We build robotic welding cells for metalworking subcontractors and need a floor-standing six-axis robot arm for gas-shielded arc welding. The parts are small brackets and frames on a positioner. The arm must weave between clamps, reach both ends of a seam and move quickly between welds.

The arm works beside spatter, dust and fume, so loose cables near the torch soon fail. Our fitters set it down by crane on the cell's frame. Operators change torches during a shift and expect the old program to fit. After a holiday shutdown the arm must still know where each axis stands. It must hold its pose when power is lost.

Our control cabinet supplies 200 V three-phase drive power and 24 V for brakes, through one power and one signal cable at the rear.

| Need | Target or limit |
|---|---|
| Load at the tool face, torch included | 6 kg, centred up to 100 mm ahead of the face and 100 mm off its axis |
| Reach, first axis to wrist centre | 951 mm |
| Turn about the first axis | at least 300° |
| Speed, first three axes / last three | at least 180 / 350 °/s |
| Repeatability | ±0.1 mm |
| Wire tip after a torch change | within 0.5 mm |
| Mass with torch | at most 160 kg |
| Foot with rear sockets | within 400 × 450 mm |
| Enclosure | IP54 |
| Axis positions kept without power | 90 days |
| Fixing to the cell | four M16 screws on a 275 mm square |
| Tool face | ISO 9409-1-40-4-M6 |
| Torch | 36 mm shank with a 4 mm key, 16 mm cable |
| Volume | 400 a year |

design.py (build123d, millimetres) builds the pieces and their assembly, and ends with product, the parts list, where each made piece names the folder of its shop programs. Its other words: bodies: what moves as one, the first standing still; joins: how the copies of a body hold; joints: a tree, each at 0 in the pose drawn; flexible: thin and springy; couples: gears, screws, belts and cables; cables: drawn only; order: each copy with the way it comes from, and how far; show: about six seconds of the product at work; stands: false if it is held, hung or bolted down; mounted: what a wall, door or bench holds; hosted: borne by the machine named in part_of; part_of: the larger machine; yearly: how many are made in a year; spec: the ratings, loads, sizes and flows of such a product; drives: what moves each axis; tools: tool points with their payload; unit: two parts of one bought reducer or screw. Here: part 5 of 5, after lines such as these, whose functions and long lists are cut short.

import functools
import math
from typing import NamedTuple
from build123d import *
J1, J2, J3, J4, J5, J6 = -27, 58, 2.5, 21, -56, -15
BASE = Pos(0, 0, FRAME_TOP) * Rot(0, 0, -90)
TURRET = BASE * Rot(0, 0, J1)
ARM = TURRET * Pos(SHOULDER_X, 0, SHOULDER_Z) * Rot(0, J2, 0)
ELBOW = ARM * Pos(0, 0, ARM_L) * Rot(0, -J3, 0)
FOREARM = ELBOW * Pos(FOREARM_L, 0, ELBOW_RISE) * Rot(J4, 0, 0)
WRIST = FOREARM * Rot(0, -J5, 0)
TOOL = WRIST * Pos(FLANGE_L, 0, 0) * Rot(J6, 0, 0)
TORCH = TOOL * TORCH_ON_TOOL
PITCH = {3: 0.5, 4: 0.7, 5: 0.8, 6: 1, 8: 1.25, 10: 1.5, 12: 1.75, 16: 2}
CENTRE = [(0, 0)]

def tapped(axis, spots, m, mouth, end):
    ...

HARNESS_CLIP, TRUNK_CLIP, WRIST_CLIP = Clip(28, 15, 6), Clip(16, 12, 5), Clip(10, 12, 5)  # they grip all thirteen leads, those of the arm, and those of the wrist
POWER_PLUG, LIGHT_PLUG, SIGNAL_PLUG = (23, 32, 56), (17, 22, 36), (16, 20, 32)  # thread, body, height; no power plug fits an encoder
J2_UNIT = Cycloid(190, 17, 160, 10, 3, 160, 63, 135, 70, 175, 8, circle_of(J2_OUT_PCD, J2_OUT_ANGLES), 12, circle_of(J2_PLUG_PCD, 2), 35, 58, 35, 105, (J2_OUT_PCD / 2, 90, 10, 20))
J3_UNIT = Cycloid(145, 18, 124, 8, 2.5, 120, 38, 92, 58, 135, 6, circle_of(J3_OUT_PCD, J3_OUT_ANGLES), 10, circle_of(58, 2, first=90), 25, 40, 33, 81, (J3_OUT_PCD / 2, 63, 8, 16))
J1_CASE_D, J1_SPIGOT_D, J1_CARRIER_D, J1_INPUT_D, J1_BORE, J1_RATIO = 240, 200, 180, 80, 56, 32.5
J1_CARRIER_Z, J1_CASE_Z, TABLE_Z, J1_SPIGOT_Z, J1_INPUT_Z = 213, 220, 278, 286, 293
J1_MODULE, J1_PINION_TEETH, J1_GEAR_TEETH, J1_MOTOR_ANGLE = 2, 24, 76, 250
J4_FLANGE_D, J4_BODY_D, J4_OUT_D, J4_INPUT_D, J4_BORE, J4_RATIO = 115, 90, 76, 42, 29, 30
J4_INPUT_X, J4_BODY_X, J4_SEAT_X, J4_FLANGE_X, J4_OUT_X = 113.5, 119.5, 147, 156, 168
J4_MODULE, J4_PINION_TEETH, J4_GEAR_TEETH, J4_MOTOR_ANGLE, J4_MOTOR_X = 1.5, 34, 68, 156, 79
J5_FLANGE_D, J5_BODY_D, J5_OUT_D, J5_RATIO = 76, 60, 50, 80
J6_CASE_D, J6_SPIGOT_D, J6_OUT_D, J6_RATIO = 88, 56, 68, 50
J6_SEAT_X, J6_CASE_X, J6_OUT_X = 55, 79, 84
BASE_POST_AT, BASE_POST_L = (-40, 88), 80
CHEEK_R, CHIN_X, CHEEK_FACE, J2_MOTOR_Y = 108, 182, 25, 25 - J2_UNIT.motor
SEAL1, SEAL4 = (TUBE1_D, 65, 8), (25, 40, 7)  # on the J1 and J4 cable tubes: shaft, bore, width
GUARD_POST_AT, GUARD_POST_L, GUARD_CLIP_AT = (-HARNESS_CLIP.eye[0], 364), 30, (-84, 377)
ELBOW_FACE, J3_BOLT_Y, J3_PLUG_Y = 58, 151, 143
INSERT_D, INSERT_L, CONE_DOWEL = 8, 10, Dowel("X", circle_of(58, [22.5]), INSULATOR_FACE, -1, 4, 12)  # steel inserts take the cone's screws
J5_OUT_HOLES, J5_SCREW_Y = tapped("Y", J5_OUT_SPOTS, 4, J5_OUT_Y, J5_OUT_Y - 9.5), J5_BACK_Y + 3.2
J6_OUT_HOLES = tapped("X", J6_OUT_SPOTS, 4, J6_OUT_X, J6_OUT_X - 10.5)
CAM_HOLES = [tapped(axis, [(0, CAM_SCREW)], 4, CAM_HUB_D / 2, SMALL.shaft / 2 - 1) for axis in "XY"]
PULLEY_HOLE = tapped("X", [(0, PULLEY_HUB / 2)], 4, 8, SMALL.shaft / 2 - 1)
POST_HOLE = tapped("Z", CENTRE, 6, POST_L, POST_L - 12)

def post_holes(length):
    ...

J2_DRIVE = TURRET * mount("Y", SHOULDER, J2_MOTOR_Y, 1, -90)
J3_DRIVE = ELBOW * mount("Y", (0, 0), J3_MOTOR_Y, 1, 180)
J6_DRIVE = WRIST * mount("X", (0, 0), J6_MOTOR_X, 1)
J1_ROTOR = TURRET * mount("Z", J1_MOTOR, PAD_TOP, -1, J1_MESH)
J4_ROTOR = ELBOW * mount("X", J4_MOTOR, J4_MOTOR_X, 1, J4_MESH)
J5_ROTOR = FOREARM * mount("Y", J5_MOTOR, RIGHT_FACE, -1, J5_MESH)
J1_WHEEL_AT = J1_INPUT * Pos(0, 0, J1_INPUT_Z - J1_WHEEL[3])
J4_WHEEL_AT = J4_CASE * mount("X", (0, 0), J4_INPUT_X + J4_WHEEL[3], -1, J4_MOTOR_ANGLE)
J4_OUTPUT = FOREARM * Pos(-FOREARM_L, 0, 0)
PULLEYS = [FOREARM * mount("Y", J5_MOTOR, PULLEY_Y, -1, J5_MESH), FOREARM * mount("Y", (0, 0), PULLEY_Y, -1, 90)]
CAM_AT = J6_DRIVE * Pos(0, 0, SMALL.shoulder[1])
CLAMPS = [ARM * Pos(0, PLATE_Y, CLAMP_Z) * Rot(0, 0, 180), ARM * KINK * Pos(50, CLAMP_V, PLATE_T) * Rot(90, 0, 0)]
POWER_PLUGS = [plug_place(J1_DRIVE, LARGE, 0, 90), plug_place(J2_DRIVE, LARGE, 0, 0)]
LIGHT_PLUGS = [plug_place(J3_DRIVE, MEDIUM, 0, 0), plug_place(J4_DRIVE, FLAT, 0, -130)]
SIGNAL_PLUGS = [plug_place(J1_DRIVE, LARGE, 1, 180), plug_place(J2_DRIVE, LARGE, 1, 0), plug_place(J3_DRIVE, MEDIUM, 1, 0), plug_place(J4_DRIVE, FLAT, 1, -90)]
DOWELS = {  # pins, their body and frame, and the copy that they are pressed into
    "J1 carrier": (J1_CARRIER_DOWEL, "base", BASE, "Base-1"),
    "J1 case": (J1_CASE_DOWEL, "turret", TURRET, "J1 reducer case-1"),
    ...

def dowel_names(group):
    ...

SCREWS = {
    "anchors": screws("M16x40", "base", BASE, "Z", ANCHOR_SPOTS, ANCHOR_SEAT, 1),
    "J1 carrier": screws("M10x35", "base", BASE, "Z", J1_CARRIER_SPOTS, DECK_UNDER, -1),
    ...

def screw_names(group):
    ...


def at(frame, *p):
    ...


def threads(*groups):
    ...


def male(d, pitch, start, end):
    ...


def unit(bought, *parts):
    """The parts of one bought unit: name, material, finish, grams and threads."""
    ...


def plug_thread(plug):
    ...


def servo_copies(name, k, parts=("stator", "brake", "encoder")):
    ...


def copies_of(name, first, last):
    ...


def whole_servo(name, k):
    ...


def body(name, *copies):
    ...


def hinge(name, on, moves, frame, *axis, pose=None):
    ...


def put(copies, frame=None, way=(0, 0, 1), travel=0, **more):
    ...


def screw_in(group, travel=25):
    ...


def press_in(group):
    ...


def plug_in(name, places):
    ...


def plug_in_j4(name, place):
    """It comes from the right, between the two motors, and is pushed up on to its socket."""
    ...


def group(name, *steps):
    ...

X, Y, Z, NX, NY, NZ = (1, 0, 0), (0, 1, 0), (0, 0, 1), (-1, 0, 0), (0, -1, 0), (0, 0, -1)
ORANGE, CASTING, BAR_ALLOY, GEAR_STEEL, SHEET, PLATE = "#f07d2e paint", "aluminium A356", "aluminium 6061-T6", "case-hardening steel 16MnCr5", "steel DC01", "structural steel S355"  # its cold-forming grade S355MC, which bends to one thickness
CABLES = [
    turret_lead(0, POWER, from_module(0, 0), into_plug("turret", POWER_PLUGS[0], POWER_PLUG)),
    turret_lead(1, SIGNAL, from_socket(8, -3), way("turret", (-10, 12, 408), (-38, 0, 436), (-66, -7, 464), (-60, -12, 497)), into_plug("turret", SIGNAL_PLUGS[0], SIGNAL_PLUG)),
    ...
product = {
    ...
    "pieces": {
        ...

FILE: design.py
        **unit("strain wave reducer, flat unit 17, 80 to 1, 22 N m, with input shaft and crossed roller bearing",
               ("J5 reducer case", "alloy steel", "grey steel", 270), ("J5 reducer output", "bearing steel", "bright steel", 190, threads(J5_OUT_HOLES)), ("J5 reducer input shaft", "alloy steel", "bright steel", 70)),
        **unit("strain wave reducer, unit 17, 50 to 1, 16 N m, with crossed roller bearing and seal",
               ("J6 reducer case", "alloy steel", "black paint", 480), ("J6 reducer output", "bearing steel", "grey steel", 280, threads(J6_OUT_HOLES)),
               ("J6 reducer wave generator", "alloy steel", "bright steel", 85, threads(*CAM_HOLES))),
        **unit("thin section bearing 40 x 52 x 7, radial, 3.4 kN, sealed", ("Bearing inner ring", "bearing steel", "ground steel", 15), ("Bearing outer ring", "bearing steel", "ground steel", 17)),
        **unit("timing pulley HTD 3M, 24 teeth, 9 mm belt, bore 8", ("Pulley", "aluminium 6061", "aluminium", 14, threads(PULLEY_HOLE))),
        "Belt": {"bought": "timing belt round-tooth 3 mm, 9 wide, endless, 375 long, 125 teeth", "material": "rubber", "finish": "black rubber", "grams": 7.4, "flexible": True},
        **{f"Lip seal {d}": {"bought": f"rotary shaft seal {d} x {od} x {w}, type A, nbr", "material": "rubber", "finish": "black rubber", "grams": g} for (d, od, w), g in ((SEAL1, 20), (SEAL4, 12))},
        "J1 O-ring": {"bought": "ORING 195x3"}, "J2 O-ring": {"bought": "ORING 155x3"}, "J3 O-ring": {"bought": "ORING 120x2.5"}, "Face O-ring": {"bought": "ORING 115x2"},
        "J3 motor O-ring": {"bought": "ORING 74x2"}, "Motor O-ring": {"bought": "ORING 66x2"}, "Port O-ring": {"bought": "ORING 8x1.5"},
        **unit("flat sealing ring DIN 7603 8 x 11.5 x 1, copper, for M8", ("Copper ring", "copper", "copper", 0.5)),
        **unit("crimp ring terminal M4, 2.5 mm2", ("Earth terminal", "copper", "tin", 1.5)),
        **unit("parallel key DIN6885 A 6 x 6 x 32, steel C45", ("Key 6x32", "steel C45", "bright steel", 8.7)),
        **unit("parallel key DIN6885 A 5 x 5 x 25, steel C45", ("Key 5x25", "steel C45", "bright steel", 4.7)),
        **unit("parallel key DIN6885 A 5 x 5 x 20, steel C45", ("Key 5x20", "steel C45", "bright steel", 3.7)),
        **unit("parallel key DIN6885 A 4 x 4 x 16, steel C45", ("Key 4x16", "steel C45", "bright steel", 1.9)),
        **unit("circular angle plug M23, 6 poles, 630 V 28 A, keyed", ("Plug M23", "zinc", "dark grey paint", 130, plug_thread(POWER_PLUG))),
        **unit("circular angle plug M17, 6 poles, 630 V 14 A, keyed", ("Plug M17", "zinc", "dark grey paint", 55, plug_thread(LIGHT_PLUG))),
        **unit("circular angle plug M16, 8 poles, 60 V 5 A, screened, keyed", ("Plug M16", "zinc", "dark grey paint", 40, plug_thread(SIGNAL_PLUG))),
        **unit("rectangular modular socket size 16B, 250 V, two modules of 6 x 16 A, two of 12 x 10 A, earthed frame, keyed, with flange gasket", ("Power socket", "aluminium", "dark grey paint", 330)),
        **unit("circular flange socket size 28, 37 poles, 250 V 7 A, keyed, with flange gasket", ("Signal socket", "aluminium", "dark grey paint", 100)),
        **unit("sealed battery box with lid and four AA alkaline cells, 6 V", ("Battery box", "ABS", "black plastic", 130)),
        **unit("grease nipple DIN71412 A M6", ("Grease nipple", "steel", "zinc steel", 2.5, male(6, 1, [0, 0, 0], [0, 0, -5]))),
        **unit("hexagon standoff, male and female, M6 x 25", ("Clip post", "steel", "blackened steel", 16, threads(POST_HOLE) + male(6, 1, [0, 0, 0], [0, 0, -8]))),
        **unit("cable guide clip, polyamide, bore 22, 15 wide, M6", ("Cable clip", "PA6", "black plastic", 4)),
        **{name: {"bought": f"cushioned harness clamp, long foot, bore {c.d}, {c.w} wide, steel and EPDM, for M{c.screw}", "material": "steel", "finish": "black rubber", "grams": g}
           for name, c, g in (("Harness clip", HARNESS_CLIP, 17), ("Trunk clip", TRUNK_CLIP, 9), ("Wrist clip", WRIST_CLIP, 7))},
        **{name: {"bought": f"hexagon standoff, female, M6 x {length}", "material": "steel", "finish": "zinc steel", "grams": g, "threads": threads(*post_holes(length))}
           for name, length, g in (("Base post", BASE_POST_L, 48), ("Guard post", GUARD_POST_L, 14))},
        **unit("heat-stabilised nylon tie, 4.8 wide, 200 long", ("Cable tie", "PA6", "black plastic", 1.2)),
        **unit("threaded insert, steel, M5 inside, M8 outside, 10 long", ("Threaded insert", "steel", "zinc steel", 2.4, threads(tapped("Z", CENTRE, 5, 0, -INSERT_L)) + male(INSERT_D, PITCH[INSERT_D], [0, 0, 0], [0, 0, -INSERT_L]))),
        **unit("hardened dowel pin ISO8734 16 x 50", ("Stop pin", "bearing steel", "ground steel", 78)),
        **unit("diamond locating pin, hardened and ground, shank 10 m6 x 11, head 9.95 x 9 with lands of 2", ("Diamond pin 10x20", "bearing steel", "ground steel", 9.8)),
        **unit("diamond locating pin, hardened and ground, shank 4 m6 x 5, head 3.98 x 3 with lands of 0.8", ("Diamond pin 4x8", "bearing steel", "ground steel", 0.65)),
        **unit("hardened washer ISO7089 300 HV, for M10, 20 x 2", ("Washer M10", "steel C45", "blackened steel", 3.6)),
        **unit("hardened washer ISO7089 300 HV, for M12, 24 x 2.5", ("Washer M12", "steel C45", "blackened steel", 6.3)),
        **unit("hardened shaft end washer 20 x 3, for M5", ("End washer M5", "steel C45", "blackened steel", 6.9)),
        **unit("hardened shaft end washer 30 x 4, for M6", ("End washer M6", "steel C45", "blackened steel", 21)),
        **{pins.name: {"bought": f"ISO2338 {pins.d}x{pins.length}"} for pins, *_ in DOWELS.values() if pins.kind == "Dowel"},
        **unit("air-cooled MIG robot torch, 350 A, with gooseneck, locating key and cable spring", ("Torch body", "brass", "chrome", 620), ("Torch grip", "PA6-GF30", "dark grey plastic", 20), ("Torch neck", "copper", "aluminium", 330),
               ("Torch nozzle", "copper", "copper", 70), ("Torch spring", "spring steel", "blackened steel", 90)),
        "Washer M4": {"bought": "ISO7089 M4"}, "Washer M6": {"bought": "ISO7089 M6"}, "Lock nut": {"bought": "ISO10511 M4"}, "Lock nut M5": {"bought": "ISO7040 M5"},
        "Standoff": {"bought": "STANDOFF M3x20"}, "Zero pin": {"bought": "ISO2338 8x36", "finish": ORANGE}, "Lid dowel": {"bought": "ISO2338 8x20"}, "Flange dowel": {"bought": "ISO2338 6x12"},
        "Set screw M6": {"bought": "ISO4026 M6x6"}, "Set screw M4": {"bought": "ISO4026 M4x4"},
        **{f"Screw {size}": {"bought": f"ISO4762 {size}", "finish": "zinc steel" if size in ("M3x30", "M5x20", "M5x25", "M5x16") else "blackened steel"} for size, _, _ in SCREWS.values()},
        "Screw M16x40": {"bought": "ISO4762 M16x40", "finish": "blackened steel", "hosted": True},  # anchors, into the cell's frame
        "Screw M3x8 sunk": {"bought": "ISO10642 M3x8", "finish": "blackened steel"}, "Screw M6x16 button": {"bought": "ISO7380 M6x16", "finish": "blackened steel"},
    },
    "bodies": {
        **body("base", "Base-1", "J1 reducer carrier-1"),
        **body("turret", "Turret-1", "J1 reducer case-1", "J1 O-ring-1", "Face O-ring-1", "Lip seal 50-1", "Zero pin-1", "Stop pin-1", "Cable guard-1", "J1 grommet-1", "Copper ring-1", "Grease nipple-1", "Grease nipple-2",
               *servo_copies("Large", 1), *servo_copies("Large", 2), "Plug M23-1", "Plug M23-2", "Plug M16-1", "Plug M16-2", "J2 reducer case-1", "J2 O-ring-1", "Face O-ring-3", "Guard post-1", "Harness clip-2", "Trunk clip-1"),
        **body("upper arm", "Upper arm-1", "J2 reducer carrier-1", "J3 reducer carrier-1", "Harness plate-1", "Harness clamp-1", "Harness clamp-2", *copies_of("Clamp pad", 1, 4), *copies_of("Copper ring", 2, 4),
               *copies_of("Washer M10", 1, 6), *copies_of("Washer M12", 1, 8), "Earth terminal-3", "Washer M4-7"),
        **body("elbow", "Elbow housing-1", "J3 reducer case-1", "J3 O-ring-1", "J3 motor O-ring-1", "Lip seal 25-1", *servo_copies("Medium", 1), *servo_copies("Flat", 1), *copies_of("Plug M17", 1, 2), *copies_of("Plug M16", 3, 4),
               "Grease nipple-3", "Grease nipple-4", "Motor O-ring-1", "Port O-ring-1", "Copper ring-5", "Lock nut-1", "Trunk clip-2", "Lock nut M5-1",
               "Gear case lid-1", "Face O-ring-2", "Lid dowel-1", "J4 reducer case-1", "Elbow hood-1", "Harness bracket-1", "Clip post-1", "Cable clip-1"),
        **body("forearm", "Forearm-1", "J4 reducer output-1", "J4 hub-1", "J4 cable tube-1", "Cable cover-1", "Belt cover-1", "Cable cover gasket-1", "Belt cover gasket-1", "J5 motor plate-1", *servo_copies("Small", 1), "Belt-1", "J5 reducer case-1",
               "Wrist pivot-1", "Bearing inner ring-1", "J4 grommet-1", "Wrist clip-1", *copies_of("Washer M4", 3, 6)),
        **body("wrist", "Wrist housing-1", "J5 reducer output-1", "Bearing outer ring-1", "Wrist plate-1", *servo_copies("Small", 2), "Cable tie-1", "J6 reducer case-1"),
        **body("flange", "Tool flange-1", "J6 reducer output-1", "Flange dowel-1", "Insulator-1", *copies_of("Washer M6", 1, 4), *copies_of("Threaded insert", 1, 4), "Torch cone-1", "Key 4x16-1", "Torch arm-1", "Torch clamp-1",
               "Torch body-1", "Torch grip-1", "Torch neck-1", "Torch nozzle-1", "Torch spring-1"),
        **body("J1 input", "J1 reducer input shaft-1", "J1 gear-1"),
        **body("J1 rotor", "Large servo rotor-1", "Key 6x32-1", "J1 pinion-1", "Set screw M6-1", "End washer M6-1"),
        **body("J2 rotor", "Large servo rotor-2", "Key 6x32-2", "J2 reducer input gear-1"),
        **body("J3 rotor", "Medium servo rotor-1", "Key 5x25-1", "J3 reducer input gear-1"),
        **body("J4 input", "J4 reducer input shaft-1", "J4 gear-1"),
        **body("J4 rotor", "Flat servo rotor-1", "Key 5x20-1", "J4 pinion-1", "Set screw M6-2", "End washer M5-1"),
        **body("J5 input", "J5 reducer input shaft-1", "Pulley-2", "Set screw M4-2"),
        **body("J5 rotor", "Small servo rotor-1", "Pulley-1", "Set screw M4-1"),
        **body("J6 rotor", "Small servo rotor-2", "J6 reducer wave generator-1", "Set screw M4-3", "Set screw M4-4"),
    },
    "joins": [
        *([f"Standoff-{k}", "Connector panel-1", "press"] for k in range(1, 5)),
        ["Lip seal 50-1", "Turret-1", "press"], ["Stop pin-1", "Turret-1", "press"], ["Zero pin-1", "Turret-1", "glue"],
        ["Lip seal 25-1", "Elbow housing-1", "press"], ["Lid dowel-1", "Elbow housing-1", "press"],
        ["J4 cable tube-1", "J4 hub-1", "press"], ["Bearing outer ring-1", "Wrist housing-1", "press"], ["Bearing inner ring-1", "Wrist pivot-1", "glue"],
        ["Base floor-1", "Base-1", "glue"],  # screwed down on a bead of silicone sealant, which fills the roughness of the cast rim
        ["J1 grommet-1", "Turret-1", "glue"], ["J4 grommet-1", "Forearm-1", "glue"],
        ["Clamp pad-1", "Harness plate-1", "glue"], ["Clamp pad-2", "Harness clamp-1", "glue"], ["Clamp pad-3", "Harness plate-1", "glue"], ["Clamp pad-4", "Harness clamp-2", "glue"],
        ["Flange dowel-1", "Insulator-1", "press"], ["Torch body-1", "Torch clamp-1", "clamp"], ["Cable tie-1", "Small servo brake-2", "tie"],
        *([name, seat_in, "press"] for group, (*_, seat_in) in DOWELS.items() for name in dowel_names(group)),
    ],

    # The controller keeps each axis in its range, and limits J2, J3 and J5 further where the pose would bring arm or torch against the robot
    "joints": [
        hinge("J1", "base", "turret", TURRET * Pos(0, 0, J1_CASE_Z + 30), *Z, pose=J1),
        hinge("J2", "turret", "upper arm", ARM * Pos(0, CHEEK_FACE + 30, 0), *Y, pose=J2),
        hinge("J3", "upper arm", "elbow", ELBOW * Pos(0, ELBOW_FACE + 15, 0), *NY, pose=J3),
        hinge("J4", "elbow", "forearm", J4_OUTPUT * Pos(J4_FLANGE_X, 0, 0), *X, pose=J4),
        hinge("J5", "forearm", "wrist", WRIST, *NY, pose=J5),
        hinge("J6", "wrist", "flange", WRIST * Pos(J6_CASE_X - 5, 0, 0), *X, pose=J6),
        hinge("J1 input", "turret", "J1 input", J1_WHEEL_AT, *Z), hinge("J1 rotor", "turret", "J1 rotor", J1_ROTOR, *NZ),
        hinge("J2 rotor", "turret", "J2 rotor", J2_DRIVE, *Z), hinge("J3 rotor", "elbow", "J3 rotor", J3_DRIVE, *Z),
        hinge("J4 input", "elbow", "J4 input", J4_WHEEL_AT, *NZ), hinge("J4 rotor", "elbow", "J4 rotor", J4_ROTOR, *Z),
        hinge("J5 input", "forearm", "J5 input", PULLEYS[1], *Z), hinge("J5 rotor", "forearm", "J5 rotor", J5_ROTOR, *Z),
        hinge("J6 rotor", "wrist", "J6 rotor", J6_DRIVE, *Z),
    ],
    "couples": [
        {"follows": "J1 input", "drive": "J1", "ratio": -J1_RATIO, "between": ["J1 reducer input shaft-1", "J1 reducer carrier-1"], "unit": True},
        {"follows": "J1 rotor", "drive": "J1 input", "ratio": -J1_GEAR_TEETH / J1_PINION_TEETH, "between": ["J1 pinion-1", "J1 gear-1"]},
        {"follows": "J2 rotor", "drive": "J2", "ratio": J2_UNIT.ratio, "between": ["J2 reducer input gear-1", "J2 reducer carrier-1"], "unit": True},
        {"follows": "J3 rotor", "drive": "J3", "ratio": J3_UNIT.ratio, "between": ["J3 reducer input gear-1", "J3 reducer carrier-1"], "unit": True},
        {"follows": "J4 input", "drive": "J4", "ratio": -J4_RATIO, "between": ["J4 reducer input shaft-1", "J4 reducer output-1"], "unit": True},
        {"follows": "J4 rotor", "drive": "J4 input", "ratio": -J4_GEAR_TEETH / J4_PINION_TEETH, "between": ["J4 pinion-1", "J4 gear-1"]},
        {"follows": "J5 input", "drive": "J5", "ratio": -J5_RATIO, "between": ["J5 reducer input shaft-1", "J5 reducer output-1"], "unit": True},
        {"follows": "J5 rotor", "drive": "J5 input", "between": ["Pulley-1", "Pulley-2"], "belt": "Belt-1"},
        {"follows": "J6 rotor", "drive": "J6", "ratio": -J6_RATIO, "between": ["J6 reducer wave generator-1", "J6 reducer output-1"], "unit": True},
    ],
    # Motor torque x ratio x 0.8 (cycloidal) or 0.7 (strain wave) x 0.97 (belt), or the reducer's own rating where that is less.
    "drives": [{"joint": joint, "by": servo_copies(name, k, ("stator", "rotor")), "rated": rated, "peak": peak, "speed": speed, "brake": True} for joint, name, k, rated, peak, speed in (
        ("J1", "Large", 1, 325, 975, 200), ("J2", "Large", 2, 335, 1000, 200), ("J3", "Medium", 1, 155, 410, 260),
        ("J4", "Flat", 1, 26, 50, 400), ("J5", "Small", 1, 17.4, 43, 400), ("J6", "Small", 2, 11, 33, 720))],
    "tools": [{"on": "Tool flange-1", "at": at(TOOL, 0, 0, 0), "payload_kg": 6}],
    "cables": CABLES,
    "order": [
        put("Base-1"), press_in("J1 carrier"),
        group("J1 reducer", put(["J1 reducer case-1", "J1 reducer carrier-1", "J1 reducer input shaft-1"]), press_in("J1 case"), put("J1 O-ring-1", BASE, Z, 30), put("J1 gear-1", BASE, Z, 30), screw_in("J1 gear")),
        put("@J1 reducer", BASE, Z, 40), screw_in("J1 carrier"), put("J1 cable tube-1", BASE, NZ, 360), screw_in("J1 tube"), put(["Copper ring-6", "Washer M6-5"], BASE, NX, 20), screw_in("drain"), screw_in("outside earth"),
        put("Base floor-1", BASE, NZ, 30), screw_in("floor"), put("J1 stop-1", BASE, Z, 80), screw_in("stop"), screw_in("anchors", 260),
        group("turret", put("Turret-1"), put("Lip seal 50-1", TURRET, NZ, 50), put("Zero pin-1", TURRET, NZ, 40), put("Stop pin-1", TURRET, NZ, 40),
              put("Grease nipple-1", TURRET, Z, 30), put("Grease nipple-2", TURRET, NY, 30), put("Copper ring-1", TURRET, Z, 20), screw_in("J1 vent")),
        put("@turret", TURRET, Z, 110), screw_in("J1 case"),  # it is lowered by eye bolts in the J1 motor's threads
        group("J1 motor", put(whole_servo("Large", 1)), put("Key 6x32-1", J1_ROTOR, X, 20), put("J1 pinion-1", J1_ROTOR, Z, 50), put("End washer M6-1", J1_ROTOR, Z, 20), screw_in("J1 pinion"), put("Set screw M6-1", J1_ROTOR, X, 20)),
        put("Face O-ring-1", TURRET, Z, 20), put("@J1 motor", TURRET, Z, 80), screw_in("J1 motor"),
        group("J2 reducer", put(["J2 reducer case-1", "J2 reducer carrier-1"]), press_in("J2"), put("J2 O-ring-1", TURRET, NY, 30)), put("@J2 reducer", TURRET, Y, 60), screw_in("J2 case"),
        group("J2 motor", put(whole_servo("Large", 2)), put("Key 6x32-2", J2_DRIVE, X, 20), put("J2 reducer input gear-1", J2_DRIVE, Z, 60), screw_in("J2 gear")),
        put("Face O-ring-3", TURRET, NY, 20), put("@J2 motor", TURRET, NY, 140), screw_in("J2 motor"),
        put("Upper arm-1", TURRET, Y, 70), put(copies_of("Washer M12", 1, 8), ARM, Y, 25), screw_in("J2 carrier"), put(copies_of("Copper ring", 2, 3), ARM, Y, 25), screw_in("J2 plugs"),
        group("elbow", put("Elbow housing-1"), put("Lip seal 25-1", ELBOW, X, 60), put("Lid dowel-1", ELBOW, X, 30), put("Grease nipple-3", ELBOW, NY, 90), put("Grease nipple-4", ELBOW, NZ, 30),
              group("J3 reducer", put(["J3 reducer case-1", "J3 reducer carrier-1"]), press_in("J3"), put("J3 O-ring-1", ELBOW, NY, 30)), put("@J3 reducer", ELBOW, Y, 80), screw_in("J3 case"),
              group("J4 motor", put(whole_servo("Flat", 1)), put("Key 5x20-1", J4_ROTOR, X, 20), put("J4 pinion-1", J4_ROTOR, Z, 45), put("End washer M5-1", J4_ROTOR, Z, 20), screw_in("J4 pinion"), put("Set screw M6-2", J4_ROTOR, X, 20)),
              put("Motor O-ring-1", ELBOW, NX, 30), put("@J4 motor", ELBOW, NX, 210), screw_in("J4 motor"),
              group("J3 motor", put(whole_servo("Medium", 1)), put("Key 5x25-1", J3_DRIVE, X, 20), put("J3 reducer input gear-1", J3_DRIVE, Z, 50), screw_in("J3 gear")),
              put("J3 motor O-ring-1", ELBOW, NY, 90), put("@J3 motor", ELBOW, NY, 170), screw_in("J3 motor"),
              group("lid", put("Gear case lid-1"), put(["J4 reducer case-1", "J4 reducer output-1", "J4 reducer input shaft-1"], ELBOW, X, 80), screw_in("J4 case"), put("J4 gear-1", ELBOW, NX, 30), screw_in("J4 gear")),
              put(["Face O-ring-2", "Port O-ring-1"], ELBOW, X, 20), put("@lid", ELBOW, X, 60), screw_in("lid"), put("Copper ring-5", ELBOW, X, 20), screw_in("J4 plug"),
              group("hub", put("J4 hub-1"), press_in("hub"), put("J4 cable tube-1", ELBOW, X, 110), press_in("root")), put("@hub", ELBOW, X, 110), screw_in("J4 hub")),
        put("@elbow", TURRET, NY, 80), put(copies_of("Washer M10", 1, 6), ARM, Y, 25), screw_in("J3 carrier"), put("Copper ring-4", ARM, Y, 25), screw_in("J3 plug"),
        put("Forearm-1", FOREARM, X, 30), screw_in("root", 310),
        group("wrist", put("Wrist housing-1"), press_in("J5"), put(["Bearing outer ring-1", "Bearing inner ring-1"], WRIST, Y, 25)), put("@wrist", FOREARM, X, 150),
        put(["J5 reducer case-1", "J5 reducer output-1", "J5 reducer input shaft-1"], FOREARM, NY, 45), screw_in("J5 case"), screw_in("J5 output", 95),
        put("Wrist pivot-1", FOREARM, Y, 35), screw_in("pivot"),
        group("J5 motor", put(whole_servo("Small", 1)), put("J5 motor plate-1", FOREARM, NY, 35), screw_in("J5 motor"), put("Pulley-1", FOREARM, NY, 30), put("Set screw M4-1", PULLEYS[0], X, 15)),
        put("Pulley-2", FOREARM, NY, 30), put("Set screw M4-2", PULLEYS[1], X, 15), put("@J5 motor", FOREARM, NY, 110),
        put("Belt-1", in_place="wound"),  # the endless belt passes the pulleys' flanges with the motor, not yet screwed, slid to the front of its window; it is then tensioned in the plate's slots
        put(copies_of("Washer M4", 3, 6), FOREARM, NY, 25), screw_in("motor plate"),
        # The harness is drawn in here, and its plugs go on. The J6 leads go in through the pivot and out of the wrist's open mouth, where they are plugged and tied to their motor;
        # as the drive goes in, their slack is drawn back and coiled. Grommets and clips are then closed round the leads.
        *plug_in("Plug M23", POWER_PLUGS), *plug_in("Plug M17", LIGHT_PLUGS[:-1]), *plug_in("Plug M16", SIGNAL_PLUGS[:-1]), plug_in_j4("Plug M16-4", SIGNAL_PLUGS[-1]), plug_in_j4("Plug M17-2", LIGHT_PLUGS[-1]),
        group("J6 drive", put("Wrist plate-1"), put(whole_servo("Small", 2), WRIST, NX, 35), screw_in("J6 motor"), put("J6 reducer wave generator-1", WRIST, X, 25),
              put("Set screw M4-3", CAM_AT, X, 50), put("Set screw M4-4", CAM_AT, Y, 50), put(["J6 reducer case-1", "J6 reducer output-1"], WRIST, X, 30), screw_in("J6 case"), put("Cable tie-1", in_place="tied")),
        put("@J6 drive", WRIST, X, 110), screw_in("wrist plate"),
        group("flange", put("Tool flange-1"), press_in("J6")), put("@flange", TOOL, X, 20), screw_in("flange"),
        put("J4 grommet-1", FOREARM, X, 10), put("Wrist clip-1", FOREARM, Y, 70), screw_in("wrist clip", 60),
        put("Cable cover gasket-1", FOREARM, Y, 30), put("Cable cover-1", FOREARM, Y, 30), screw_in("cable cover"),
        put("Belt cover gasket-1", FOREARM, NY, 45), put("Belt cover-1", FOREARM, NY, 45), screw_in("belt cover"), put("J1 grommet-1", TURRET, Z, 30),
        group("guard", put("Cable guard-1"), put("Guard post-1", TURRET, NY, 20), screw_in("guard post"), put(["Harness clip-2", "Trunk clip-1"], TURRET, NY, 20), screw_in("mouth clip"), screw_in("guard clip")),
        put("@guard", TURRET, Z, 30), screw_in("guard"),
        put("Earth terminal-3", ARM, Y, 45), put("Washer M4-7", ARM, Y, 45), screw_in("arm earth"),
        group("harness plate", put("Harness plate-1"), put("Clamp pad-1", CLAMPS[0], Y, 20), put("Clamp pad-3", CLAMPS[1], Y, 20),
              group("lower clamp", put("Harness clamp-1"), put("Clamp pad-2", CLAMPS[0], NY, 20)), put("@lower clamp", CLAMPS[0], Y, 20), screw_in("lower clamp"),
              group("upper clamp", put("Harness clamp-2"), put("Clamp pad-4", CLAMPS[1], NY, 20)), put("@upper clamp", CLAMPS[1], Y, 20), screw_in("upper clamp")),
        put("@harness plate", ARM, Y, 45), screw_in("harness plate"),
        group("hood", put("Elbow hood-1"), put("Harness bracket-1", ELBOW, Y, 30), screw_in("bracket"), put("Lock nut-1", ELBOW, NY, 15),
              put("Trunk clip-2", ELBOW, NX, 15), screw_in("elbow clip"), put("Lock nut M5-1", ELBOW, X, 15)), put("@hood", ELBOW, Y, 110), screw_in("hood"),
        group("panel", put("Connector panel-1"), put(copies_of("Standoff", 1, 4), BASE, NX, 30), put(["Power socket-1", "Signal socket-1", "Battery box-1"], BASE, NX, 30), screw_in("sockets"),
              put(copies_of("Earth terminal", 1, 2), BASE, X, 25), put(copies_of("Washer M4", 1, 2), BASE, X, 25), screw_in("earth"), put("Battery board-1", BASE, X, 25), screw_in("board"),
              put("Base post-1", BASE, X, 20), screw_in("base post"), put("Harness clip-1", BASE, X, 20), screw_in("base clip")),
        put("Panel gasket-1", BASE, NX, 20), put("@panel", BASE, NX, 130), screw_in("panel"),
        group("insulator", put("Insulator-1"), put("Flange dowel-1", TOOL, NX, 20), put(copies_of("Threaded insert", 1, 4), TOOL, X, 15)), put("@insulator", TOOL, X, 20), put(copies_of("Washer M6", 1, 4), TOOL, X, 20), screw_in("insulator"),
        group("cone", put("Torch cone-1"), press_in("cone"), put("Key 4x16-1", TOOL, NZ, 15)), put("@cone", TOOL, X, 20), screw_in("cone"), put("Torch arm-1", TOOL, X, 40), screw_in("cross"),
        group("torch clamp", put("Torch clamp-1"), press_in("tongue")), put("@torch clamp", TORCH, NY, 70), screw_in("tongue"),
        put(["Torch body-1", "Torch grip-1", "Torch spring-1"], TORCH, NX, 60), screw_in("collar"), put(["Torch neck-1", "Torch nozzle-1"], TORCH, X, 150),
        put("Clip post-1", ELBOW, Z, 20), put("Cable clip-1", ELBOW, Z, 20), screw_in("clip"),
    ],
    "show": [
        {"move": {"J1": 10, "J2": -50, "J3": 10, "J4": -21, "J5": 56, "J6": 15}, "seconds": 1.3},
        {"move": {"J1": 95, "J2": -35, "J3": 0, "J4": 70, "J5": 100, "J6": 200}, "seconds": 1.4},
        {"move": {"J1": 45, "J2": 0, "J3": 0, "J4": -40, "J5": -4, "J6": 45}, "seconds": 1.3},
        {"move": {"J1": 22, "J2": -4, "J3": -7, "J4": -21, "J5": 2, "J6": 22}, "seconds": 1.2, "steady": True},
        {"move": {"J1": 0, "J2": 0, "J3": 0, "J4": 0, "J5": 0, "J6": 0}, "seconds": 1.2, "steady": True},
    ],
    "stands": False,
    "part_of": "welding cell",
    "mounted": ["Base-1", *screw_names("anchors")],
    "spec": {"grams": 137000, "ip": 54},
}
